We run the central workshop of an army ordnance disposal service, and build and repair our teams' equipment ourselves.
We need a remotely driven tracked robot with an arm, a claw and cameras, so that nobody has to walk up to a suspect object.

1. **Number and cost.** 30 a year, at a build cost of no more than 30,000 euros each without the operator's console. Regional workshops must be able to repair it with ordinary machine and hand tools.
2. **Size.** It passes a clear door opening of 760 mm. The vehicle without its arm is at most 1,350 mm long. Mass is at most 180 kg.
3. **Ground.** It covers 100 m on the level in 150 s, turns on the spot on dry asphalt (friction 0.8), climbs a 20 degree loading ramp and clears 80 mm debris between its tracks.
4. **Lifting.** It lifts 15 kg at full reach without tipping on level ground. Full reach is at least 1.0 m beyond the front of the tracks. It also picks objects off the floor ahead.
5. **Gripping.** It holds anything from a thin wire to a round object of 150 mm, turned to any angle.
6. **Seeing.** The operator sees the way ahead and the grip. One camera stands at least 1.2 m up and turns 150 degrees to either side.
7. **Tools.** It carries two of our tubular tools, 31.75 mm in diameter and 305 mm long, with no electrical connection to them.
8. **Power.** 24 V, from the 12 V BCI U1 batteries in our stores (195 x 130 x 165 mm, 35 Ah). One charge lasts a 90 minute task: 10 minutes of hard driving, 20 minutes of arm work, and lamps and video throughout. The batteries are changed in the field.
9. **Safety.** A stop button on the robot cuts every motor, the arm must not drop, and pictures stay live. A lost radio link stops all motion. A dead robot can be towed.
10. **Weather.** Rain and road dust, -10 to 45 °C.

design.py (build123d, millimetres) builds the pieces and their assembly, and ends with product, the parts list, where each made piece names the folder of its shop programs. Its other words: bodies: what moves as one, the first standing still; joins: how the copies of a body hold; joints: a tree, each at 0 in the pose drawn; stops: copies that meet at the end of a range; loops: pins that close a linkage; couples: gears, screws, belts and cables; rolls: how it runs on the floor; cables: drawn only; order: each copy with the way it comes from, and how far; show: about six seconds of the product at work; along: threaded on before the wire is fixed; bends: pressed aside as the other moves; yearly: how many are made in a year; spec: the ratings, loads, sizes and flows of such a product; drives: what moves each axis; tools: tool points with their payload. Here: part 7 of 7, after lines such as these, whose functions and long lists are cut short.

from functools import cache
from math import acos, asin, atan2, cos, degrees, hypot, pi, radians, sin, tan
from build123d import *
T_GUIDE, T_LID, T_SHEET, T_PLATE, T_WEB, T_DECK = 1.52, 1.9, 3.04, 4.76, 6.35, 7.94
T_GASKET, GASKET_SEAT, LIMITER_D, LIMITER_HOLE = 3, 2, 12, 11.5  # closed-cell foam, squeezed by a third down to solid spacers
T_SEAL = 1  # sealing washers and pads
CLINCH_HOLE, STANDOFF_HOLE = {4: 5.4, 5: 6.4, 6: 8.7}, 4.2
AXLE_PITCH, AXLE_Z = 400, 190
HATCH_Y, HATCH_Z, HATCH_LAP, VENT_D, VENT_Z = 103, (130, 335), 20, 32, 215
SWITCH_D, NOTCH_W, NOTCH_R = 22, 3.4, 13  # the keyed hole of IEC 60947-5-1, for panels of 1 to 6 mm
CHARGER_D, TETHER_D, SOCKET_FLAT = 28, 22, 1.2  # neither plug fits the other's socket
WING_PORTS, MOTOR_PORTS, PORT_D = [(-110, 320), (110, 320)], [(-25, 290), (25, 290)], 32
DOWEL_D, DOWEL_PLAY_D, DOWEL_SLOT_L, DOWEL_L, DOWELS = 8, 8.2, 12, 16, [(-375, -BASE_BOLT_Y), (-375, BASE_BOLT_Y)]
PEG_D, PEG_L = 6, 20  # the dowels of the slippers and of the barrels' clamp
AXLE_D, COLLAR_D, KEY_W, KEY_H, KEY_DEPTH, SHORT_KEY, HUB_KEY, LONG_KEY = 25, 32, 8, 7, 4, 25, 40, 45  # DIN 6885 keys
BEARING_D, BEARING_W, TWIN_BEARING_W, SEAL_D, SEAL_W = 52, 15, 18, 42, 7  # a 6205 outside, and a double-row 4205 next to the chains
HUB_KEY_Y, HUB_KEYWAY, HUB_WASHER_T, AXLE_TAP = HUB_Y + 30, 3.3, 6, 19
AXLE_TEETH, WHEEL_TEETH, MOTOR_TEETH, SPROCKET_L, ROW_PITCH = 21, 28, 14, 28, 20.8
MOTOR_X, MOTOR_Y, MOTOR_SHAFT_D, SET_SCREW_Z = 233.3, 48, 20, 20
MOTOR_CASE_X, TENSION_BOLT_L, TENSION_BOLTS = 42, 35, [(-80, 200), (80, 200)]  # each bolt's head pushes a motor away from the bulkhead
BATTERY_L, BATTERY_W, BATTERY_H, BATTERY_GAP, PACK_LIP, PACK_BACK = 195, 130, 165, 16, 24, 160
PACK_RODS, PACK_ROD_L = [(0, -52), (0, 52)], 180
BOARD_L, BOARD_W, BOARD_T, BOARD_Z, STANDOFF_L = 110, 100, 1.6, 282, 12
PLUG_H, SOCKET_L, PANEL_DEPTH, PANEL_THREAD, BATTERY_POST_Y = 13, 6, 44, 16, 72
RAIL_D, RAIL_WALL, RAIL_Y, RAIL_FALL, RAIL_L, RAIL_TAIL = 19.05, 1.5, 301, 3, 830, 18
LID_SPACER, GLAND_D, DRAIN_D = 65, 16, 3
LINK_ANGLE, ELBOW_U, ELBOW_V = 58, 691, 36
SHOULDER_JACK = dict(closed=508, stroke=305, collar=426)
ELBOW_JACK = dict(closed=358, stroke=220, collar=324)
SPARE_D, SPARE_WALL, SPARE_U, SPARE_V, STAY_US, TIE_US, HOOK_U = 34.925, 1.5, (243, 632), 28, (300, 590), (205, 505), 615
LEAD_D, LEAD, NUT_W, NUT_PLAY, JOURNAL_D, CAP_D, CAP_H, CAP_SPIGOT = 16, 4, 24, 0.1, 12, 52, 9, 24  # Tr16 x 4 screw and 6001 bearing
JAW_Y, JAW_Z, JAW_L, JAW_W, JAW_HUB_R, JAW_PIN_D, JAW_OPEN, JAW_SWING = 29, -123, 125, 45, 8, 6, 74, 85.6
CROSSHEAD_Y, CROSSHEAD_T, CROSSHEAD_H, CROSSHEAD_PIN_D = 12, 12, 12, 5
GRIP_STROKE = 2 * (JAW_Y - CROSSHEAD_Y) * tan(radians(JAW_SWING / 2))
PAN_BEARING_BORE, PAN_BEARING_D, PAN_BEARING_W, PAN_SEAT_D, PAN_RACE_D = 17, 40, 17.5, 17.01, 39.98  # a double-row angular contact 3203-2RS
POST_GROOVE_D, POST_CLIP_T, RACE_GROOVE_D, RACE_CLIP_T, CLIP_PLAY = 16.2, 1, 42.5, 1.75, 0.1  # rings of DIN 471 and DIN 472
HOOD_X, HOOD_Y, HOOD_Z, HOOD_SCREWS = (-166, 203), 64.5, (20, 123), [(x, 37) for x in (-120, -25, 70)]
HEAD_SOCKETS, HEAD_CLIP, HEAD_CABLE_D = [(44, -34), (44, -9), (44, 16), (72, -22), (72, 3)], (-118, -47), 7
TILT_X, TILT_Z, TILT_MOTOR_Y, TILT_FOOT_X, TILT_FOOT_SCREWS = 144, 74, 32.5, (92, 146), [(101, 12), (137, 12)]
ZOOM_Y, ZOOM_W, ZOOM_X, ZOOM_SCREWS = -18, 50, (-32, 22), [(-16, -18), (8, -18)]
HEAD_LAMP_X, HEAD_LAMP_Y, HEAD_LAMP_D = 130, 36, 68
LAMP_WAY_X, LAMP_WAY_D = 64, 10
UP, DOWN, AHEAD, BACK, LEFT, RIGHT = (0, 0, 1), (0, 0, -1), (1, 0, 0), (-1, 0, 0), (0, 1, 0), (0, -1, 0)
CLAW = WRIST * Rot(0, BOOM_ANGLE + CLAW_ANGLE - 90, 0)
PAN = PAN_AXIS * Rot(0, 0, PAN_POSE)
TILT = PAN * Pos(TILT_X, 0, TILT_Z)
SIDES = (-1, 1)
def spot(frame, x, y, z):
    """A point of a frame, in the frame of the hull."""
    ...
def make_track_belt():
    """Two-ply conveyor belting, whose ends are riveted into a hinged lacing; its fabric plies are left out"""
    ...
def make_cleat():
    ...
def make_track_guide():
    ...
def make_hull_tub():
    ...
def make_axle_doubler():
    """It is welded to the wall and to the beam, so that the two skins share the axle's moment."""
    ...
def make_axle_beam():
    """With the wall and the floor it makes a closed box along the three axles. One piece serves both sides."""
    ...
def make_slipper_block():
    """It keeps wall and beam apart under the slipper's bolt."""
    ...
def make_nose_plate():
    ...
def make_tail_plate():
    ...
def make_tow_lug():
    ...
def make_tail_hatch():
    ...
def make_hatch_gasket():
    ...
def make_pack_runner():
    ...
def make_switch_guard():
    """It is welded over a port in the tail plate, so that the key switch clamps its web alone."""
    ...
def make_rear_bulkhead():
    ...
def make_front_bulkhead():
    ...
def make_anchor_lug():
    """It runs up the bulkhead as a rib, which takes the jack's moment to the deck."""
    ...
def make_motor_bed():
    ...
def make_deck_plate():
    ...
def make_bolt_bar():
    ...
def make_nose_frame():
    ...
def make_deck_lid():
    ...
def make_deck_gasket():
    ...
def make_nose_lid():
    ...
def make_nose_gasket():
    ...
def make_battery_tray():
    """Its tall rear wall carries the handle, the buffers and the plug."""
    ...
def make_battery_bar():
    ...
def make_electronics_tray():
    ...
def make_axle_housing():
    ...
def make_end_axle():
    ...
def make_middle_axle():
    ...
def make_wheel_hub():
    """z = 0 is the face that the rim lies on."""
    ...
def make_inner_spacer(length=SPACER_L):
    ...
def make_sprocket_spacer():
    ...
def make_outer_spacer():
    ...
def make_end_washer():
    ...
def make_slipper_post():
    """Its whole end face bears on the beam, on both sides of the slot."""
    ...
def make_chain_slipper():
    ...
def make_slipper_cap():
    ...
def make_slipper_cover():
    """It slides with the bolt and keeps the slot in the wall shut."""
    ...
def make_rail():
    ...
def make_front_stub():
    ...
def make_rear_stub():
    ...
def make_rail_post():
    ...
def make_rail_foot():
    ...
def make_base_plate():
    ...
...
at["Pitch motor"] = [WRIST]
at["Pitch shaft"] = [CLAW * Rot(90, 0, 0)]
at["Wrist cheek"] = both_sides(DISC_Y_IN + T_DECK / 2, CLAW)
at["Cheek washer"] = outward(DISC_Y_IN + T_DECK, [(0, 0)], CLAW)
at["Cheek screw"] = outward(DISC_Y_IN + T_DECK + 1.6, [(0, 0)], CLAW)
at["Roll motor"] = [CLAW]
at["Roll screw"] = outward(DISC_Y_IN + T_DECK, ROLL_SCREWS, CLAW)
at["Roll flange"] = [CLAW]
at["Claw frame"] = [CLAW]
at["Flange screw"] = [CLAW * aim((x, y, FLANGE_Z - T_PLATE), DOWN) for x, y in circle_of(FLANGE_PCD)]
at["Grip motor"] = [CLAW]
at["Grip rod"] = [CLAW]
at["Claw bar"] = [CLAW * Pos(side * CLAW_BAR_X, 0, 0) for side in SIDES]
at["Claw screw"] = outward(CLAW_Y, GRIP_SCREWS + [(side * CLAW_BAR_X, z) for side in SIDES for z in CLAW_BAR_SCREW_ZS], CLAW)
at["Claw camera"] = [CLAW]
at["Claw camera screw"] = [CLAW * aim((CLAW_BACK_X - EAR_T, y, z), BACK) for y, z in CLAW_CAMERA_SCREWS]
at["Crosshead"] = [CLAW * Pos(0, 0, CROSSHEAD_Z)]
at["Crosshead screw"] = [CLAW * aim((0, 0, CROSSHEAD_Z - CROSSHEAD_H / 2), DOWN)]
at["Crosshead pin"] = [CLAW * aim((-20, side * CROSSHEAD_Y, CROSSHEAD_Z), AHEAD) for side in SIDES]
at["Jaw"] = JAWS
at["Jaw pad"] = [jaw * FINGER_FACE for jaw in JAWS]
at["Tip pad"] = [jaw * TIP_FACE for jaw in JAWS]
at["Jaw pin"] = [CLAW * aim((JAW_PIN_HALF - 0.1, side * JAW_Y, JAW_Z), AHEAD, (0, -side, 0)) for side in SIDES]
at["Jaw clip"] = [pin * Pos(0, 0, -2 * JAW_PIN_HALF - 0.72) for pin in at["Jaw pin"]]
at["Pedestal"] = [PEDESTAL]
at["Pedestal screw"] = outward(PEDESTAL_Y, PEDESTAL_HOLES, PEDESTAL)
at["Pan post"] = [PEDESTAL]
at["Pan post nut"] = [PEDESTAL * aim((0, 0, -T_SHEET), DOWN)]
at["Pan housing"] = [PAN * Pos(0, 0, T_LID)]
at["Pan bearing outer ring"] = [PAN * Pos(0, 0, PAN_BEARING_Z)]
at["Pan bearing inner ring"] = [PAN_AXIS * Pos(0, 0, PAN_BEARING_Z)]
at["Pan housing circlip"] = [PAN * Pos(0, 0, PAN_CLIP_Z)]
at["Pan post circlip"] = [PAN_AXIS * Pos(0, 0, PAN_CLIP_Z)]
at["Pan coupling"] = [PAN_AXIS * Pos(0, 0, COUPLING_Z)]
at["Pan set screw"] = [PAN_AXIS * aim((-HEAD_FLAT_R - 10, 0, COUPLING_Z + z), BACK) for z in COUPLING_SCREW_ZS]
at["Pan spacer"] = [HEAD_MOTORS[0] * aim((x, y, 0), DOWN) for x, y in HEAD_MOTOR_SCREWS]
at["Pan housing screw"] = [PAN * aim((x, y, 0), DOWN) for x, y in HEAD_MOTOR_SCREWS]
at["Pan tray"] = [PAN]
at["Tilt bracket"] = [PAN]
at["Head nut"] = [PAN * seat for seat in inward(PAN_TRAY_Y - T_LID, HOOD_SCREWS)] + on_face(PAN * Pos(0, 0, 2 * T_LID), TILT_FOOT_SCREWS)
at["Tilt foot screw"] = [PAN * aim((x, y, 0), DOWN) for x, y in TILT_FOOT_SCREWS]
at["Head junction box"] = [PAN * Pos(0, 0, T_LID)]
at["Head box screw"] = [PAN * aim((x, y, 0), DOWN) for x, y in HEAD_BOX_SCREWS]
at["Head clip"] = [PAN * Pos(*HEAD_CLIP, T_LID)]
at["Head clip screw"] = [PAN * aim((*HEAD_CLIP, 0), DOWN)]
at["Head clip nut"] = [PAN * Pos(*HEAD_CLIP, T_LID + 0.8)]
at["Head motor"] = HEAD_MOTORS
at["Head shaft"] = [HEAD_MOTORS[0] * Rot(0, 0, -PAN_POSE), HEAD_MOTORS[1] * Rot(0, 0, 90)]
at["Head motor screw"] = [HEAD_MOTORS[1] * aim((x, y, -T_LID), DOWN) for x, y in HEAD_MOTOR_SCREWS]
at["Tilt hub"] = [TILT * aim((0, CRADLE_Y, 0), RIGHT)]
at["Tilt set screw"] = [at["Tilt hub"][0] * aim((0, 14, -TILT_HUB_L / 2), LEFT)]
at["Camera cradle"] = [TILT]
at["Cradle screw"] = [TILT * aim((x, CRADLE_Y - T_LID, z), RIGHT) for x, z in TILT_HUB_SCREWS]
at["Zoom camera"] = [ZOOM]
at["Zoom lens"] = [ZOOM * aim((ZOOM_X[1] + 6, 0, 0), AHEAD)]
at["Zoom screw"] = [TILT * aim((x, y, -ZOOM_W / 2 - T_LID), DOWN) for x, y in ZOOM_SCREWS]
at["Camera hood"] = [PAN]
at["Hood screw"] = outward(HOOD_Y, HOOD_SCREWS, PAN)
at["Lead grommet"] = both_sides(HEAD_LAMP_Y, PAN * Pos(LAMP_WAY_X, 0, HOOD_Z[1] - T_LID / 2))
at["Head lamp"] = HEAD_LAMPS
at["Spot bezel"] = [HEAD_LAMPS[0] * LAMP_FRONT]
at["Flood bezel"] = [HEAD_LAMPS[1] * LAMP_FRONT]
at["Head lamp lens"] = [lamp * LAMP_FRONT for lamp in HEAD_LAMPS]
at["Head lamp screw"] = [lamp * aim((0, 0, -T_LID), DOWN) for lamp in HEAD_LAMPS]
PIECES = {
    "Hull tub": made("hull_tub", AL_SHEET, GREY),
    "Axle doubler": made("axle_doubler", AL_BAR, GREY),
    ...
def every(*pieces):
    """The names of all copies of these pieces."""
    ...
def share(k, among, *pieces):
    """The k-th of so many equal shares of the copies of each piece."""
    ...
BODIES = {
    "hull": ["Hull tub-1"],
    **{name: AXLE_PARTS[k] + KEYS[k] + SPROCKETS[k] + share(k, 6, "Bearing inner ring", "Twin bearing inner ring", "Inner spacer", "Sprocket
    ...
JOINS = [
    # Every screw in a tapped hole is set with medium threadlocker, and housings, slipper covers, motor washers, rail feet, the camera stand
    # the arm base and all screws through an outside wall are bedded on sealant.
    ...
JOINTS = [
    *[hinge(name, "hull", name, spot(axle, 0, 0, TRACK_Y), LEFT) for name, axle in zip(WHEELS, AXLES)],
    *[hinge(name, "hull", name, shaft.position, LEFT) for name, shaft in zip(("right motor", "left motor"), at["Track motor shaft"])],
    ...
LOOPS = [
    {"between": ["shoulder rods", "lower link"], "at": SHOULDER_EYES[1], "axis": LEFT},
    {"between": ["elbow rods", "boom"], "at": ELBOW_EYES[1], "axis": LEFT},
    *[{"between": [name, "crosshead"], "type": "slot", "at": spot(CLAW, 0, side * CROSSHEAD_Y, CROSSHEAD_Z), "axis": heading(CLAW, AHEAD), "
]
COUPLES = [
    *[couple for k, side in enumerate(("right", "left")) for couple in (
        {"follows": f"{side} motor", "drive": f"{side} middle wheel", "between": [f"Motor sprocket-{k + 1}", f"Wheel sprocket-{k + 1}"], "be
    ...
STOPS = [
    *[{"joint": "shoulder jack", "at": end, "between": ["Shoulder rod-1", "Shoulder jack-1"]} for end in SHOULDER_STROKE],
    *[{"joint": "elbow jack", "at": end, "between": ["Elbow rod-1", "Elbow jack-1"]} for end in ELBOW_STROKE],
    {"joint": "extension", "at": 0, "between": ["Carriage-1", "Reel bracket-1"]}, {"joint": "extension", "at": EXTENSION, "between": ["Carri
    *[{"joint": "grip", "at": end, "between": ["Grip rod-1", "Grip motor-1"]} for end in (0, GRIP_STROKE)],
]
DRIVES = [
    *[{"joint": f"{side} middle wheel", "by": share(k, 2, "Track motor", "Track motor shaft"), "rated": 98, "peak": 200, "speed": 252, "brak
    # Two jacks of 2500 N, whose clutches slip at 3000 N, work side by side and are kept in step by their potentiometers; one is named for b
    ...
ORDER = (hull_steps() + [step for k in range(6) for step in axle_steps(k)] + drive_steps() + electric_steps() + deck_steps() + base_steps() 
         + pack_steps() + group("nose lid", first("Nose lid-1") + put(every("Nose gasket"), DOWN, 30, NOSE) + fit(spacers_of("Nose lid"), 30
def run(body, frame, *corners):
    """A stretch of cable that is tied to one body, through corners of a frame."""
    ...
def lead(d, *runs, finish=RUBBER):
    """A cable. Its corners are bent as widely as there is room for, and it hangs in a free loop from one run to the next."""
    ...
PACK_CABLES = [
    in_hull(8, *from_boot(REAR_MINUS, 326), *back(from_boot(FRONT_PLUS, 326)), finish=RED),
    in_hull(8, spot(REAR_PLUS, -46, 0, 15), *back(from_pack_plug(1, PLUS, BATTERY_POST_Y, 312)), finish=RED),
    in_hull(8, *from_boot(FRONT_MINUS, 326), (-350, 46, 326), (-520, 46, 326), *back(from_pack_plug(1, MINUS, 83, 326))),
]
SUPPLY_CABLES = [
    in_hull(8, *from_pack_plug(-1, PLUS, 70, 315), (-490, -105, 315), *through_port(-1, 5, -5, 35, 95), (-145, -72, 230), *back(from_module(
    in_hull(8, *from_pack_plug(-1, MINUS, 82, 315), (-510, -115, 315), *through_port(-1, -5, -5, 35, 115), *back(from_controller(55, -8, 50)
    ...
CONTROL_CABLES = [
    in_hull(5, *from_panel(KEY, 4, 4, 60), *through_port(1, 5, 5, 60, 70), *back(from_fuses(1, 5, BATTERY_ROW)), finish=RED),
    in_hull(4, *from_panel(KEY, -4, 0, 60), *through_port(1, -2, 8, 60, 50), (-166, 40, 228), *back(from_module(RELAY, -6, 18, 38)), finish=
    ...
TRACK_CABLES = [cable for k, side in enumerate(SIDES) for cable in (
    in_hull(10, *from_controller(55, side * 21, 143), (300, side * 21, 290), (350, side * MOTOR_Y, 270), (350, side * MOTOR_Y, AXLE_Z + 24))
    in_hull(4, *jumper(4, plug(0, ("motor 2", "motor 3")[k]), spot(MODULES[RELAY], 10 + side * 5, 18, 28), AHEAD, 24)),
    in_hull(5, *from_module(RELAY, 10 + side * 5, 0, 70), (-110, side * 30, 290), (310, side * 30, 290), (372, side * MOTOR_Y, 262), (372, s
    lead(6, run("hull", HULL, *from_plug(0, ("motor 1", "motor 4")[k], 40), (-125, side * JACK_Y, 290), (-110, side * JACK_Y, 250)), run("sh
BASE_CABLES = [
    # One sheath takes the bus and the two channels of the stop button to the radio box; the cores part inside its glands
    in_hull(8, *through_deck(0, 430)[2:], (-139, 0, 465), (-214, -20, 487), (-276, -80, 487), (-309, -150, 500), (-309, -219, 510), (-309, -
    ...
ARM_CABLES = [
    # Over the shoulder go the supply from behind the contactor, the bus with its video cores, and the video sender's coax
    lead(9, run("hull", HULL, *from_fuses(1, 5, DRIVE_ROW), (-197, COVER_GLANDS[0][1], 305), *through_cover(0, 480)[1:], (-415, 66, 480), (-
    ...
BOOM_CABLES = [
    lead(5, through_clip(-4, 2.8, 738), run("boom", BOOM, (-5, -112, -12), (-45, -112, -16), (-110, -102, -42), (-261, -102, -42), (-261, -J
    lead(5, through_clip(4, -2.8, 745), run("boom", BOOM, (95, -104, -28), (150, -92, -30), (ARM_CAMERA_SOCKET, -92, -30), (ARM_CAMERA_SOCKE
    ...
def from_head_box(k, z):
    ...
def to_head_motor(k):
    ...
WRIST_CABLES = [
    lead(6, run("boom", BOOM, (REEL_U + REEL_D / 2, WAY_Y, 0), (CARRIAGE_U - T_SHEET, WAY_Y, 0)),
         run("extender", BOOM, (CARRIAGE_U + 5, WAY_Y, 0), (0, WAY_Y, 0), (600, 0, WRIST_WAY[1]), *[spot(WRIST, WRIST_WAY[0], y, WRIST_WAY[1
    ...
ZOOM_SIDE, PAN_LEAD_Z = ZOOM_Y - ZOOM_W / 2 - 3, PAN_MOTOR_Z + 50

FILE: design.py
HEAD_CABLES = [
    lead(4, run("camera head", PAN, *from_head_box(1, PAN_LEAD_Z), (-106, 11, PAN_LEAD_Z), *to_head_motor(0))),
    lead(4, run("camera head", PAN, *from_head_box(2, 56), *to_head_motor(1))),
    # The zoom camera's lead enters on the tilt axis, where it only twists
    lead(3, run("camera head", PAN, *from_head_box(0, TILT_Z), (80, ZOOM_SIDE - 12, TILT_Z), (TILT_X - 10, ZOOM_SIDE - 12, TILT_Z)), run("zoom camera", TILT, (0, ZOOM_SIDE - 1, 0), (0, ZOOM_SIDE, 0))),
    *[lead(4, run("camera head", PAN, *from_head_box(k, 95), *[(LAMP_WAY_X, side * HEAD_LAMP_Y, HOOD_Z[1] + z) for z in (-23, -6, 4, 22)], (HEAD_LAMP_X - 42 - SOCKET_L, side * HEAD_LAMP_Y, HOOD_Z[1] + 22))) for k, side in zip((3, 4), SIDES)],
]
CABLES = PACK_CABLES + SUPPLY_CABLES + CONTROL_CABLES + TRACK_CABLES + BASE_CABLES + ARM_CABLES + BOOM_CABLES + WRIST_CABLES + HEAD_CABLES


if __name__ == "__main__":
    assembly = Compound(children=[
        *[place * make_hull_tub() for place in at["Hull tub"]],  # Hull tub
        *[place * make_axle_doubler() for place in at["Axle doubler"]],  # Axle doubler
        *[place * make_slipper_block() for place in at["Slipper block"]],  # Slipper block
        *[place * make_axle_beam() for place in at["Axle beam"]],  # Axle beam
        *[place * make_pack_runner() for place in at["Pack runner"]],  # Pack runner
        *[place * make_motor_bed() for place in at["Motor bed"]],  # Motor bed
        *[place * make_rear_bulkhead() for place in at["Rear bulkhead"]],  # Rear bulkhead
        *[place * make_front_bulkhead() for place in at["Front bulkhead"]],  # Front bulkhead
        *[place * make_anchor_lug() for place in at["Anchor lug"]],  # Anchor lug
        *[place * make_nose_plate() for place in at["Nose plate"]],  # Nose plate
        *[place * make_tail_plate() for place in at["Tail plate"]],  # Tail plate
        *[place * make_tow_lug() for place in at["Tow lug"]],  # Tow lug
        *[place * make_deck_plate() for place in at["Deck plate"]],  # Deck plate
        *[place * make_bolt_bar() for place in at["Bolt bar"]],  # Bolt bar
        *[place * make_nose_frame() for place in at["Nose frame"]],  # Nose frame
        *[place * make_deck_gasket() for place in at["Deck gasket"]],  # Deck gasket
        *[place * make_deck_lid() for place in at["Deck lid"]],  # Deck lid
        *[place * make_button_screw(6, 12) for place in at["Deck screw"]],  # Deck screw
        *[place * make_nose_gasket() for place in at["Nose gasket"]],  # Nose gasket
        *[place * make_nose_lid() for place in at["Nose lid"]],  # Nose lid
        *[place * make_button_screw(6, 12) for place in at["Nose screw"]],  # Nose screw
        *[place * make_hatch_gasket() for place in at["Hatch gasket"]],  # Hatch gasket
        *[place * make_tail_hatch() for place in at["Tail hatch"]],  # Tail hatch
        *[place * make_button_screw(5, 10) for place in at["Hatch screw"]],  # Hatch screw
        *[place * make_ring(6.4, LIMITER_D, GASKET_SEAT) for place in at["Gasket spacer"]],  # Gasket spacer
        *[place * make_vent() for place in at["Vent"]],  # Vent
        *[place * make_thin_nut(VENT_D, 36, 7) for place in at["Vent nut"]],  # Vent nut
        *[place * make_cap_screw(6, 16) for place in at["Adapter screw"]],  # Adapter screw
        *[place * make_lock_nut(6) for place in at["Adapter nut"]],  # Adapter nut
        *[place * make_button_screw(5, 12) for place in at["Earth screw"]],  # Earth screw
        *[place * make_lock_nut(5) for place in at["Earth nut"]],  # Earth nut
        *[place * make_grommet(PORT_D, T_WEB) for place in at["Grommet"]],  # Grommet
        *[place * make_axle_housing() for place in at["Axle housing"]],  # Axle housing
        *[place * make_cap_screw(8, 25) for place in at["Housing screw"]],  # Housing screw
        *[place * make_ring(COLLAR_D - 0.4, SEAL_D + 0.2, SEAL_W) for place in at["Axle seal"]],  # Axle seal
        *[place * make_ring(33.7, BEARING_D, BEARING_W) for place in at["Bearing outer ring"]],  # Bearing outer ring
        *[place * make_ring(AXLE_D, 33.6, BEARING_W) for place in at["Bearing inner ring"]],  # Bearing inner ring
        *[place * make_ring(33.7, BEARING_D, TWIN_BEARING_W) for place in at["Twin bearing outer ring"]],  # Twin bearing outer ring
        *[place * make_ring(AXLE_D, 33.6, TWIN_BEARING_W) for place in at["Twin bearing inner ring"]],  # Twin bearing inner ring
        *[place * make_outer_spacer() for place in at["Outer spacer"]],  # Outer spacer
        *[place * make_inner_spacer() for place in at["Inner spacer"]],  # Inner spacer
        *[place * make_sprocket_spacer() for place in at["Sprocket spacer"]],  # Sprocket spacer
        *[place * make_circlip(47, 55, 2, 14) for place in at["Circlip"]],  # Circlip
        *[place * make_end_axle() for place in at["End axle"]],  # End axle
        *[place * make_middle_axle() for place in at["Middle axle"]],  # Middle axle
        *[place * make_key(HUB_KEY) for place in at["Hub key"]],  # Hub key
        *[place * make_square_key(LONG_KEY) for place in at["Long key"]],  # Long key
        *[place * make_square_key(SHORT_KEY) for place in at["Short key"]],  # Short key
        *[place * make_axle_sprocket() for place in at["Axle sprocket"]],  # Axle sprocket
        *[place * make_double_sprocket() for place in at["Double sprocket"]],  # Double sprocket
        *[place * make_wheel_sprocket() for place in at["Wheel sprocket"]],  # Wheel sprocket
        *[place * make_end_washer() for place in at["End washer"]],  # End washer
        *[place * make_hex_bolt(8, 20) for place in at["Axle bolt"]],  # Axle bolt
        *[place * make_wheel_hub() for place in at["Wheel hub"]],  # Wheel hub
        *[place * make_ring(17, 40, HUB_WASHER_T) for place in at["Hub washer"]],  # Hub washer
        *[place * make_lock_nut(16) for place in at["Hub nut"]],  # Hub nut
        *[place * make_rim() for place in at["Rim"]],  # Rim
        *[place * make_tyre() for place in at["Tyre"]],  # Tyre
        *[place * make_valve() for place in at["Valve"]],  # Valve
        *[place * make_hex_bolt(10, 16) for place in at["Wheel bolt"]],  # Wheel bolt
        *[place * make_track_belt() for place in at["Track belt"]],  # Track belt
        *[place * make_cleat() for place in at["Cleat"]],  # Cleat
        *[place * make_track_guide() for place in at["Track guide"]],  # Track guide
        *[place * make_rivet() for place in at["Rivet"]],  # Rivet
        *[place * make_lacing() for place in at["Belt lacing"]],  # Belt lacing
        *[place * make_rivet() for place in at["Lacing rivet"]],  # Lacing rivet
        *[place * make_lacing_pin() for place in at["Lacing pin"]],  # Lacing pin
        *[place * make_track_motor() for place in at["Track motor"]],  # Track motor
        *[place * make_track_motor_shaft() for place in at["Track motor shaft"]],  # Track motor shaft
        *[place * make_motor_sprocket() for place in at["Motor sprocket"]],  # Motor sprocket
        *[place * make_set_screw(6, 10) for place in at["Sprocket set screw"]],  # Sprocket set screw
        *[place * make_ring(8.4, 24, 2) for place in at["Motor washer"]],  # Motor washer
        *[place * make_hex_bolt(8, 25) for place in at["Motor bolt"]],  # Motor bolt
        *[place * make_hex_bolt(8, TENSION_BOLT_L) for place in at["Tension bolt"]],  # Tension bolt
        *[place * make_thin_nut(8, 13, 6.8) for place in at["Tension nut"]],  # Tension nut
        *[place * make_chain(WHEEL_TEETH, MOTOR_TEETH, MOTOR_X, 58) for place in at["Motor chain"]],  # Motor chain
        *[place * make_chain(AXLE_TEETH, AXLE_TEETH, AXLE_PITCH, 84) for place in at["Axle chain"]],  # Axle chain
        *[place * make_slipper_post() for place in at["Slipper post"]],  # Slipper post
        *[place * make_dowel(PEG_D, PEG_L) for place in at["Slipper dowel"]],  # Slipper dowel
        *[place * make_chain_slipper() for place in at["Chain slipper"]],  # Chain slipper
        *[place * make_slipper_cover() for place in at["Slipper cover"]],  # Slipper cover
        *[place * make_slipper_cap() for place in at["Slipper cap"]],  # Slipper cap
        *[place * make_hex_bolt(10, 55) for place in at["Slipper bolt"]],  # Slipper bolt
        *[place * make_battery_tray() for place in at["Battery tray"]],  # Battery tray
        *[place * make_clinch_nut(6) for place in at["Tray nut"]],  # Tray nut
        *[place * make_battery() for place in at["Battery"]],  # Battery
        *[place * make_battery_bar() for place in at["Battery bar"]],  # Battery bar
        *[place * make_stud(6, PACK_ROD_L) for place in at["Battery rod"]],  # Battery rod
        *[place * make_ring(6.4, BATTERY_GAP, BATTERY_H - 4.5) for place in at["Battery spacer"]],  # Battery spacer
        *[place * make_lock_nut(6) for place in at["Battery nut"]],  # Battery nut
        *[place * make_terminal_fuse() for place in at["Terminal fuse"]],  # Terminal fuse
        *[place * make_terminal_boot() for place in at["Terminal boot"]],  # Terminal boot
        *[place * make_pack_handle() for place in at["Pack handle"]],  # Pack handle
        *[place * make_buffer() for place in at["Pack buffer"]],  # Pack buffer
        *[place * make_pack_plug() for place in at["Pack plug"]],  # Pack plug
        *[place * make_button_screw(4, 8) for place in at["Pack screw"]],  # Pack screw
        *[place * make_electronics_tray() for place in at["Electronics tray"]],  # Electronics tray
        *[place * make_cap_screw(5, 12) for place in at["Tray screw"]],  # Tray screw
        *[place * make_track_controller() for place in at["Track controller"]],  # Track controller
        *[place * make_contactor() for place in at["Contactor"]],  # Contactor
        *[place * make_bypass_diode() for place in at["Bypass diode"]],  # Bypass diode
        *[place * make_thin_nut(8, 13, 6.8) for place in at["Stud nut"]],  # Stud nut
        *[place * make_safety_relay() for place in at["Safety relay"]],  # Safety relay
        *[place * make_fuse_block() for place in at["Fuse block"]],  # Fuse block
        *[place * make_cap_screw(4, 8) for place in at["Fuse block screw"]],  # Fuse block screw
        *[place * make_converter() for place in at["Converter"]],  # Converter
        *[place * make_cap_screw(4, 8) for place in at["Module screw"]],  # Module screw
        *[place * make_ring(3, STANDOFF_HOLE, STANDOFF_L) for place in at["Board standoff"]],  # Board standoff
        *[place * make_driver_board() for place in at["Driver board"]],  # Driver board
        *[place * make_button_screw(3, 6) for place in at["Board screw"]],  # Board screw
        *[place * make_switch_guard() for place in at["Switch guard"]],  # Switch guard
        *[place * make_stop_button() for place in at["Stop button"]],  # Stop button
        *[place * make_key_switch() for place in at["Key switch"]],  # Key switch
        *[place * make_socket(CHARGER_D) for place in at["Charging socket"]],  # Charging socket
        *[place * make_socket(TETHER_D) for place in at["Tether socket"]],  # Tether socket
        *[place * make_thin_nut(SWITCH_D, 27, 5) for place in at["Panel nut"]],  # Panel nut
        *[place * make_thin_nut(CHARGER_D, 34, 5) for place in at["Charging socket nut"]],  # Charging socket nut
        *[place * make_dowel(DOWEL_D, DOWEL_L) for place in at["Base dowel"]],  # Base dowel
        *[place * make_base_plate() for place in at["Base plate"]],  # Base plate
        *[place * make_base_cheek() for place in at["Base cheek"]],  # Base cheek
        *[place * make_low_web() for place in at["Low web"]],  # Low web
        *[place * make_well_side() for place in at["Well side"]],  # Well side
        *[place * make_well_frame() for place in at["Well frame"]],  # Well frame
        *[place * make_rear_web() for place in at["Rear web"]],  # Rear web
        *[place * make_cap_screw(10, 30) for place in at["Base bolt"]],  # Base bolt
        *[place * make_well_gasket() for place in at["Well gasket"]],  # Well gasket
        *[place * make_base_cover() for place in at["Base cover"]],  # Base cover
        *[place * make_button_screw(5, 10) for place in at["Well screw"]],  # Well screw
        *[place * make_clinch_nut(5) for place in at["Cover nut"]],  # Cover nut
        *[place * make_button_screw(5, 16) for place in at["Cover screw"]],  # Cover screw
        *[place * make_camera_stand() for place in at["Camera stand"]],  # Camera stand
        *[place * make_ring(5.3, 10, T_SEAL) for place in at["Stand washer"]],  # Stand washer
        *[place * make_button_screw(5, 16) for place in at["Stand screw"]],  # Stand screw
        *[place * make_lock_nut(5) for place in at["Stand nut"]],  # Stand nut
        *[place * make_speaker() for place in at["Speaker"]],  # Speaker
        *[place * make_button_screw(5, 12) for place in at["Speaker screw"]],  # Speaker screw
        *[place * make_drive_camera() for place in at["Drive camera"]],  # Drive camera
        *[place * make_cap_screw(4, 10) for place in at["Camera screw"]],  # Camera screw
        *[place * make_radio_shelf() for place in at["Radio shelf"]],  # Radio shelf
        *[place * make_lamp_shelf() for place in at["Lamp shelf"]],  # Lamp shelf
        *[place * make_button_screw(6, 12) for place in at["Shelf screw"]],  # Shelf screw
        *[place * make_drive_lamp() for place in at["Drive lamp"]],  # Drive lamp
        *[place * make_lens(102) for place in at["Drive lamp lens"]],  # Drive lamp lens
        *[place * make_hex_bolt(8, 20) for place in at["Lamp bolt"]],  # Lamp bolt
        *[place * make_whip() for place in at["Whip"]],  # Whip
        *[place * make_lock_nut(8) for place in at["Shelf nut"]],  # Shelf nut
        *[place * make_rail() for place in at["Rail"]],  # Rail
        *[place * make_rail_post() for place in at["Rail post"]],  # Rail post
        *[place * make_front_stub() for place in at["Front stub"]],  # Front stub
        *[place * make_rear_stub() for place in at["Rear stub"]],  # Rear stub
        *[place * make_rail_foot() for place in at["Rail foot"]],  # Rail foot
        *[place * make_tube_plug(RAIL_D, RAIL_WALL) for place in at["Rail plug"]],  # Rail plug
        *[place * make_post_plug() for place in at["Post plug"]],  # Post plug
        *[place * make_cap_screw(6, 16) for place in at["Post screw"]],  # Post screw
        *[place * make_lock_nut(6) for place in at["Post nut"]],  # Post nut
        *[place * make_cap_screw(6, 12) for place in at["Rail screw"]],  # Rail screw
        *[place * make_radio_box() for place in at["Radio box"]],  # Radio box
        *[place * make_radio_gasket() for place in at["Radio gasket"]],  # Radio gasket
        *[place * make_radio_lid() for place in at["Radio lid"]],  # Radio lid
        *[place * make_arm_box() for place in at["Arm box"]],  # Arm box
        *[place * make_arm_box_gasket() for place in at["Arm box gasket"]],  # Arm box gasket
        *[place * make_arm_box_lid() for place in at["Arm box lid"]],  # Arm box lid
        *[place * make_lid_spacer() for place in at["Lid spacer"]],  # Lid spacer
        *[place * make_ring(5.3, 10, T_SEAL) for place in at["Lid washer"]],  # Lid washer
        *[place * make_button_screw(5, 12) for place in at["Box lid screw"]],  # Box lid screw
        *[place * make_button_screw(5, 12) for place in at["Radio post screw"]],  # Radio post screw
        *[place * make_button_screw(5, 16) for place in at["Arm box screw"]],  # Arm box screw
        *[place * make_button_screw(6, 16) for place in at["Radio bolt"]],  # Radio bolt
        *[place * make_lock_nut(6) for place in at["Radio nut"]],  # Radio nut
        *[place * make_modem() for place in at["Modem"]],  # Modem
        *[place * make_sender_pad() for place in at["Sender pad"]],  # Sender pad
        *[place * make_video_sender() for place in at["Video sender"]],  # Video sender
        *[place * make_button_screw(4, 8) for place in at["Modem screw"]],  # Modem screw
        *[place * make_ring(10, 16, T_SEAL) for place in at["Antenna seal"]],  # Antenna seal
        *[place * make_antenna(14, 200, 9) for place in at["Rod antenna"]],  # Rod antenna

        *[place * make_antenna(10, 90, 90 - LINK_ANGLE) for place in at["Stub antenna"]],  # Stub antenna
        *[place * make_thin_nut(10, 16, 5) for place in at["Antenna nut"]],  # Antenna nut
        *[place * make_gland() for place in at["Gland"]],  # Gland
        *[place * make_thin_nut(GLAND_D, 20, 5) for place in at["Gland nut"]],  # Gland nut
        *[place * make_front_member() for place in at["Front member"]],  # Front member
        *[place * make_rear_member() for place in at["Rear member"]],  # Rear member
        *[place * make_foot_gusset() for place in at["Foot gusset"]],  # Foot gusset
        *[place * make_middle_gusset() for place in at["Middle gusset"]],  # Middle gusset
        *[place * make_head_gusset() for place in at["Head gusset"]],  # Head gusset
        *[place * make_foot_boss() for place in at["Foot boss"]],  # Foot boss
        *[place * make_head_boss() for place in at["Head boss"]],  # Head boss
        *[place * make_cross_tube() for place in at["Cross tube"]],  # Cross tube
        *[place * make_top_tube() for place in at["Top tube"]],  # Top tube
        *[place * make_shoulder_lug() for place in at["Shoulder lug"]],  # Shoulder lug
        *[place * make_elbow_lug() for place in at["Elbow lug"]],  # Elbow lug
        *[place * make_box_strap() for place in at["Box strap"]],  # Box strap
        *[place * make_pivot_bush() for place in at["Pivot bush"]],  # Pivot bush
        *[place * make_shoulder_pin() for place in at["Shoulder pin"]],  # Shoulder pin
        *[place * make_keeper() for place in at["Keeper"]],  # Keeper
        *[place * make_cap_screw(6, 12) for place in at["Keeper screw"]],  # Keeper screw
        *[place * make_elbow_pin() for place in at["Elbow pin"]],  # Elbow pin
        *[place * make_set_screw(6, 8) for place in at["Elbow set screw"]],  # Elbow set screw
        *[place * make_cable_clip(12, 8) for place in at["Cable clip"]],  # Cable clip
        *[place * make_hex_bolt(8, 16) for place in at["Clip bolt"]],  # Clip bolt
        *[place * make_lock_nut(8) for place in at["Clip nut"]],  # Clip nut
        *[place * make_elbow_plug() for place in at["Elbow plug"]],  # Elbow plug
        *[place * make_button_screw(3, 6) for place in at["Plug screw"]],  # Plug screw
        *[place * make_jack_case(**SHOULDER_JACK) for place in at["Shoulder jack"]],  # Shoulder jack
        *[place * make_jack_wiper() for place in at["Shoulder wiper"]],  # Shoulder wiper
        *[place * make_jack_rod(**SHOULDER_JACK) for place in at["Shoulder rod"]],  # Shoulder rod
        *[place * make_jack_boot() for place in at["Jack boot"]],  # Jack boot
        *[place * make_jack_case(**ELBOW_JACK) for place in at["Elbow jack"]],  # Elbow jack
        *[place * make_jack_wiper() for place in at["Elbow wiper"]],  # Elbow wiper
        *[place * make_jack_rod(**ELBOW_JACK) for place in at["Elbow rod"]],  # Elbow rod
        *[place * make_jack_pin() for place in at["Jack pin"]],  # Jack pin
        *[place * make_e_clip(10, 20, 1.2) for place in at["Pin clip"]],  # Pin clip
        *[place * make_pivot_tube() for place in at["Pivot tube"]],  # Pivot tube
        *[place * make_boom_side() for place in at["Boom side"]],  # Boom side
        *[place * make_boom_rib() for place in at["Boom rib"]],  # Boom rib
        *[place * make_boom_tube() for place in at["Boom tube"]],  # Boom tube
        *[place * make_screw_tube() for place in at["Screw tube"]],  # Screw tube
        *[place * make_spare_tube() for place in at["Spare tube"]],  # Spare tube
        *[place * make_screw_tube_tie() for place in at["Screw tube tie"]],  # Screw tube tie
        *[place * make_slot_strip() for place in at["Slot strip"]],  # Slot strip
        *[place * make_spare_tube_tie() for place in at["Spare tube tie"]],  # Spare tube tie
        *[place * make_boom_hook() for place in at["Boom hook"]],  # Boom hook
        *[place * make_tail_flange() for place in at["Tail flange"]],  # Tail flange
        *[place * make_pedestal_block() for place in at["Pedestal block"]],  # Pedestal block
        *[place * make_tube_plug(SPARE_D, SPARE_WALL) for place in at["Spare plug"]],  # Spare plug
        *[place * make_nose_bush() for place in at["Nose bush"]],  # Nose bush
        *[place * make_screw_cap() for place in at["Screw cap"]],  # Screw cap
        *[place * make_button_screw(8, 10) for place in at["Grease plug"]],  # Grease plug
        *[place * make_ring(17.2, 28, 8) for place in at["Cap bearing outer ring"]],  # Cap bearing outer ring
        *[place * make_ring(JOURNAL_D, 17.1, 8) for place in at["Cap bearing inner ring"]],  # Cap bearing inner ring
        *[place * make_button_screw(4, 10) for place in at["Cap screw"]],  # Cap screw
        *[place * make_boom_motor() for place in at["Boom motor"]],  # Boom motor
        *[place * make_boom_motor_shaft() for place in at["Boom motor shaft"]],  # Boom motor shaft
        *[place * make_cap_screw(5, 80) for place in at["Boom motor screw"]],  # Boom motor screw
        *[place * make_button_screw(4, 8) for place in at["Gearbox screw"]],  # Gearbox screw
        *[place * make_lead_screw() for place in at["Lead screw"]],  # Lead screw
        *[place * make_lead_nut() for place in at["Lead nut"]],  # Lead nut
        *[place * make_carriage() for place in at["Carriage"]],  # Carriage
        *[place * make_wear_ring() for place in at["Wear ring"]],  # Wear ring
        *[place * make_wear_pad() for place in at["Wear pad"]],  # Wear pad
        *[place * make_inner_tube() for place in at["Inner tube"]],  # Inner tube
        *[place * make_grooved_pin(5, 32, 30) for place in at["Carriage pin"]],  # Carriage pin
        *[place * make_reel_bracket() for place in at["Reel bracket"]],  # Reel bracket
        *[place * make_cable_reel() for place in at["Cable reel"]],  # Cable reel
        *[place * make_button_screw(5, 10) for place in at["Reel screw"]],  # Reel screw
        *[place * make_arm_camera() for place in at["Arm camera"]],  # Arm camera
        *[place * make_arm_camera_lens() for place in at["Arm camera lens"]],  # Arm camera lens
        *[place * make_cap_screw(6, 16) for place in at["Arm camera screw"]],  # Arm camera screw
        *[place * make_wrist_root() for place in at["Wrist root"]],  # Wrist root
        *[place * make_wrist_plate() for place in at["Wrist plate"]],  # Wrist plate
        *[place * make_button_screw(5, 12) for place in at["Wrist screw"]],  # Wrist screw
        *[place * make_cap_screw(6, 70) for place in at["Cross bolt"]],  # Cross bolt
        *[place * make_wrist_cover() for place in at["Wrist cover"]],  # Wrist cover
        *[place * make_button_screw(4, 10) for place in at["Wrist cover screw"]],  # Wrist cover screw
        *[place * make_bullet(22, 92, 42, 15) for place in at["Wrist flood lamp"]],  # Wrist flood lamp
        *[place * make_bullet(14, 80, 9, 9) for place in at["Wrist spot lamp"]],  # Wrist spot lamp
        *[place * make_button_screw(4, 8) for place in at["Bullet screw"]],  # Bullet screw
        *[place * make_wrist_box() for place in at["Wrist junction box"]],  # Wrist junction box
        *[place * make_button_screw(4, 12) for place in at["Wrist box screw"]],  # Wrist box screw
        *[place * make_angled_plug() for place in at["Lamp plug"]],  # Lamp plug
        *[place * make_thin_nut(GLAND_D, 20, 5) for place in at["Lamp plug nut"]],  # Lamp plug nut
        *[place * make_clamp_base() for place in at["Clamp base"]],  # Clamp base
        *[place * make_clamp_cap() for place in at["Clamp cap"]],  # Clamp cap
        *[place * make_cap_screw(6, 70) for place in at["Clamp mount screw"]],  # Clamp mount screw
        *[place * make_dowel(PEG_D, PEG_L) for place in at["Clamp dowel"]],  # Clamp dowel
        *[place * make_cap_screw(5, 35) for place in at["Clamp screw"]],  # Clamp screw
        *[place * make_tool_barrel() for place in at["Tool barrel"]],  # Tool barrel
        *[place * make_pitch_motor() for place in at["Pitch motor"]],  # Pitch motor
        *[place * make_pitch_shaft() for place in at["Pitch shaft"]],  # Pitch shaft
        *[place * make_wrist_cheek() for place in at["Wrist cheek"]],  # Wrist cheek
        *[place * make_ring(6.4, 18, 1.6) for place in at["Cheek washer"]],  # Cheek washer
        *[place * make_button_screw(6, 12) for place in at["Cheek screw"]],  # Cheek screw
        *[place * make_roll_motor() for place in at["Roll motor"]],  # Roll motor
        *[place * make_button_screw(5, 14) for place in at["Roll screw"]],  # Roll screw
        *[place * make_roll_flange() for place in at["Roll flange"]],  # Roll flange
        *[place * make_claw_frame() for place in at["Claw frame"]],  # Claw frame
        *[place * make_button_screw(4, 12) for place in at["Flange screw"]],  # Flange screw
        *[place * make_grip_motor() for place in at["Grip motor"]],  # Grip motor
        *[place * make_grip_rod() for place in at["Grip rod"]],  # Grip rod
        *[place * make_claw_bar() for place in at["Claw bar"]],  # Claw bar
        *[place * make_button_screw(4, 12) for place in at["Claw screw"]],  # Claw screw
        *[place * make_claw_camera() for place in at["Claw camera"]],  # Claw camera
        *[place * make_button_screw(4, 12) for place in at["Claw camera screw"]],  # Claw camera screw
        *[place * make_crosshead() for place in at["Crosshead"]],  # Crosshead
        *[place * make_button_screw(5, 20) for place in at["Crosshead screw"]],  # Crosshead screw
        *[place * make_grooved_pin(CROSSHEAD_PIN_D, 40, CROSSHEAD_T) for place in at["Crosshead pin"]],  # Crosshead pin
        *[place * make_jaw() for place in at["Jaw"]],  # Jaw
        *[place * make_jaw_pad() for place in at["Jaw pad"]],  # Jaw pad
        *[place * make_tip_pad() for place in at["Tip pad"]],  # Tip pad
        *[place * make_jaw_pin() for place in at["Jaw pin"]],  # Jaw pin
        *[place * make_e_clip(4, 9, 0.7) for place in at["Jaw clip"]],  # Jaw clip
        *[place * make_pedestal() for place in at["Pedestal"]],  # Pedestal
        *[place * make_button_screw(8, 16) for place in at["Pedestal screw"]],  # Pedestal screw
        *[place * make_pan_post() for place in at["Pan post"]],  # Pan post
        *[place * make_thin_nut(16, 24, 8) for place in at["Pan post nut"]],  # Pan post nut
        *[place * make_pan_housing() for place in at["Pan housing"]],  # Pan housing
        *[place * make_ring(24.1, PAN_BEARING_D, PAN_BEARING_W) for place in at["Pan bearing outer ring"]],  # Pan bearing outer ring
        *[place * make_ring(PAN_BEARING_BORE, 24, PAN_BEARING_W) for place in at["Pan bearing inner ring"]],  # Pan bearing inner ring
        *[place * make_circlip(34.7, RACE_GROOVE_D, RACE_CLIP_T, 11) for place in at["Pan housing circlip"]],  # Pan housing circlip
        *[place * make_circlip(POST_GROOVE_D, 20.8, POST_CLIP_T, 2) for place in at["Pan post circlip"]],  # Pan post circlip
        *[place * make_pan_coupling() for place in at["Pan coupling"]],  # Pan coupling
        *[place * make_set_screw(5, 10) for place in at["Pan set screw"]],  # Pan set screw
        *[place * make_pan_spacer() for place in at["Pan spacer"]],  # Pan spacer
        *[place * make_button_screw(4, 35) for place in at["Pan housing screw"]],  # Pan housing screw
        *[place * make_pan_tray() for place in at["Pan tray"]],  # Pan tray
        *[place * make_tilt_bracket() for place in at["Tilt bracket"]],  # Tilt bracket
        *[place * make_clinch_nut(4) for place in at["Head nut"]],  # Head nut
        *[place * make_button_screw(4, 8) for place in at["Tilt foot screw"]],  # Tilt foot screw
        *[place * make_head_box() for place in at["Head junction box"]],  # Head junction box
        *[place * make_button_screw(4, 8) for place in at["Head box screw"]],  # Head box screw
        *[place * make_cable_clip(HEAD_CABLE_D, 4) for place in at["Head clip"]],  # Head clip
        *[place * make_button_screw(4, 10) for place in at["Head clip screw"]],  # Head clip screw
        *[place * make_lock_nut(4) for place in at["Head clip nut"]],  # Head clip nut
        *[place * make_head_motor() for place in at["Head motor"]],  # Head motor
        *[place * make_head_shaft() for place in at["Head shaft"]],  # Head shaft
        *[place * make_button_screw(4, 8) for place in at["Head motor screw"]],  # Head motor screw
        *[place * make_tilt_hub() for place in at["Tilt hub"]],  # Tilt hub
        *[place * make_set_screw(5, 10) for place in at["Tilt set screw"]],  # Tilt set screw
        *[place * make_camera_cradle() for place in at["Camera cradle"]],  # Camera cradle
        *[place * make_button_screw(4, 10) for place in at["Cradle screw"]],  # Cradle screw
        *[place * make_zoom_camera() for place in at["Zoom camera"]],  # Zoom camera
        *[place * make_lens(ZOOM_W - 6) for place in at["Zoom lens"]],  # Zoom lens
        *[place * make_button_screw(6, 10) for place in at["Zoom screw"]],  # Zoom screw
        *[place * make_camera_hood() for place in at["Camera hood"]],  # Camera hood
        *[place * make_button_screw(4, 8) for place in at["Hood screw"]],  # Hood screw
        *[place * make_grommet(LAMP_WAY_D, T_LID) for place in at["Lead grommet"]],  # Lead grommet
        *[place * make_head_lamp() for place in at["Head lamp"]],  # Head lamp
        *[place * make_lamp_bezel() for place in at["Spot bezel"]],  # Spot bezel
        *[place * make_lamp_bezel() for place in at["Flood bezel"]],  # Flood bezel
        *[place * make_lens(50) for place in at["Head lamp lens"]],  # Head lamp lens
        *[place * make_button_screw(6, 10) for place in at["Head lamp screw"]],  # Head lamp screw
    ])

product = {
    "name": "Six-wheel tracked bomb disposal robot",
    "yearly": 30,
    "pieces": PIECES,
    "bodies": BODIES,
    "joins": JOINS,
    "joints": JOINTS,
    "loops": LOOPS,
    "couples": COUPLES,
    "stops": STOPS,
    "drives": DRIVES,
    "tools": [{"on": "Claw frame-1", "at": spot(CLAW, 0, 0, JAW_Z - 70), "payload_kg": 15}],
    # The tyres roll on the tracks, and the tracks on the floor
    "rolls": {"along": AHEAD, "wheels": [["right middle wheel", "Tyre-2"], ["left middle wheel", "Tyre-5"]]},
    # Each gaiter follows its jack through 6 degrees of swing; the rod is named with the tube that it lies in
    "bends": [[boot, part] for k, boot in enumerate(every("Jack boot")) for part in share(k, 2, "Shoulder jack", "Shoulder rod")],
    # 24 V battery rail: two 12 V 35 Ah blocks in series, a 125 A fuse on the positive post, and a two-pole plug behind the hatch that isolates the pack.
    #   It feeds the contactor and, through the battery row of the fuse block under the nose lid, only the key switch (10 A) and the two-pole charging socket (15 A), which the tether's plug doesn't fit. Two vents air the bay, one low and one high.
    # 24 V drive rail, 125 A at most, behind the contactor, whose bypass diode lets braking current back to the batteries. The key switch and the two channels of the stop button
    #   hold the safety relay, and nothing else does. It breaks the plus of the contactor's coil and each track brake by a contact of its own, and after a stop closes again when the key is turned to start.
    #   The coil's minus is switched by output 1 of the hull board, which lives on the 12 V rail. When the link is lost the board stops all drives and lets the contactor go, while the relay stays in;
    #   when the link is back, by radio or tether, the operator closes the contactor again from the console. A dead robot is towed by its lugs, with the brakes released by hand under the nose lid.
    #   The contactor's drive stud feeds the track controller and the fuse block's drive row, which feeds all three boards: a stop cuts every motor, and the arm holds on its screws and worms.
    #   Track motors, 26 A and 53 A peak each, with their encoders: the two 60 A channels of the track controller, by the 10 mm leads.
    #   Hull board, 20 A fuse in the drive row: shoulder jacks (7 A) on plugs 1 and 4; track brakes on 2 and 3; drive lamp on output 2.
    #   Arm boards, a 15 A fuse in the drive row and a pair of cores each. Right board: boom motor, right elbow jack, claw roll, wrist pitch; wrist lamps on output 1.
    #   Left board: pan, tilt, left elbow jack, grip; head lamps on output 1. Each axis has an absolute sensor or potentiometer, which returns in its motor's cable.
    #   On the boards each bridge is held to its motor's current, read by its own amplifier in steps of 10 mA (17 steps for a head motor, 83 for the grip), and each output and branch has its own fuse.
    # 12 V rail, 5 A fuse, from the converter behind the key switch, so that pictures stay live after a stop. It runs with RS-485, four video cores and sound in the bus:
    #   modem and video sender, hull board, left arm board, right arm board. Branches of the hull board: track controller, intercom with drive camera, tether socket.
    #   Of the right board: arm camera, claw camera. Of the left board: zoom camera.
    # The wrist's junction box is reached through the reel, the grip and the claw camera through the roll's slip ring, and the head's junction box by a free loop.
    # Outside the boxes each cable is tied to its link every 150 mm; the ties are left out
    "cables": CABLES,
    "order": ORDER,
    "show": [
        {"move": {"roll": 300, "camera pan": 50}, "seconds": 1.2},
        {"move": {"shoulder jack": -130, "camera pan": 8, "camera tilt": -15, "extension": 160}, "seconds": 1.5},
        {"move": {"grip": GRIP_STROKE}, "seconds": 0.6},
        {"move": {"shoulder jack": -30, "elbow jack": 50, "wrist pitch": 70, "camera tilt": 0}, "seconds": 1.5},
        {"move": {"claw roll": 180, "extension": 20, "roll": 0}, "seconds": 1.2},
    ],
    "spec": {"grams": 140000, "volts": 24},
}
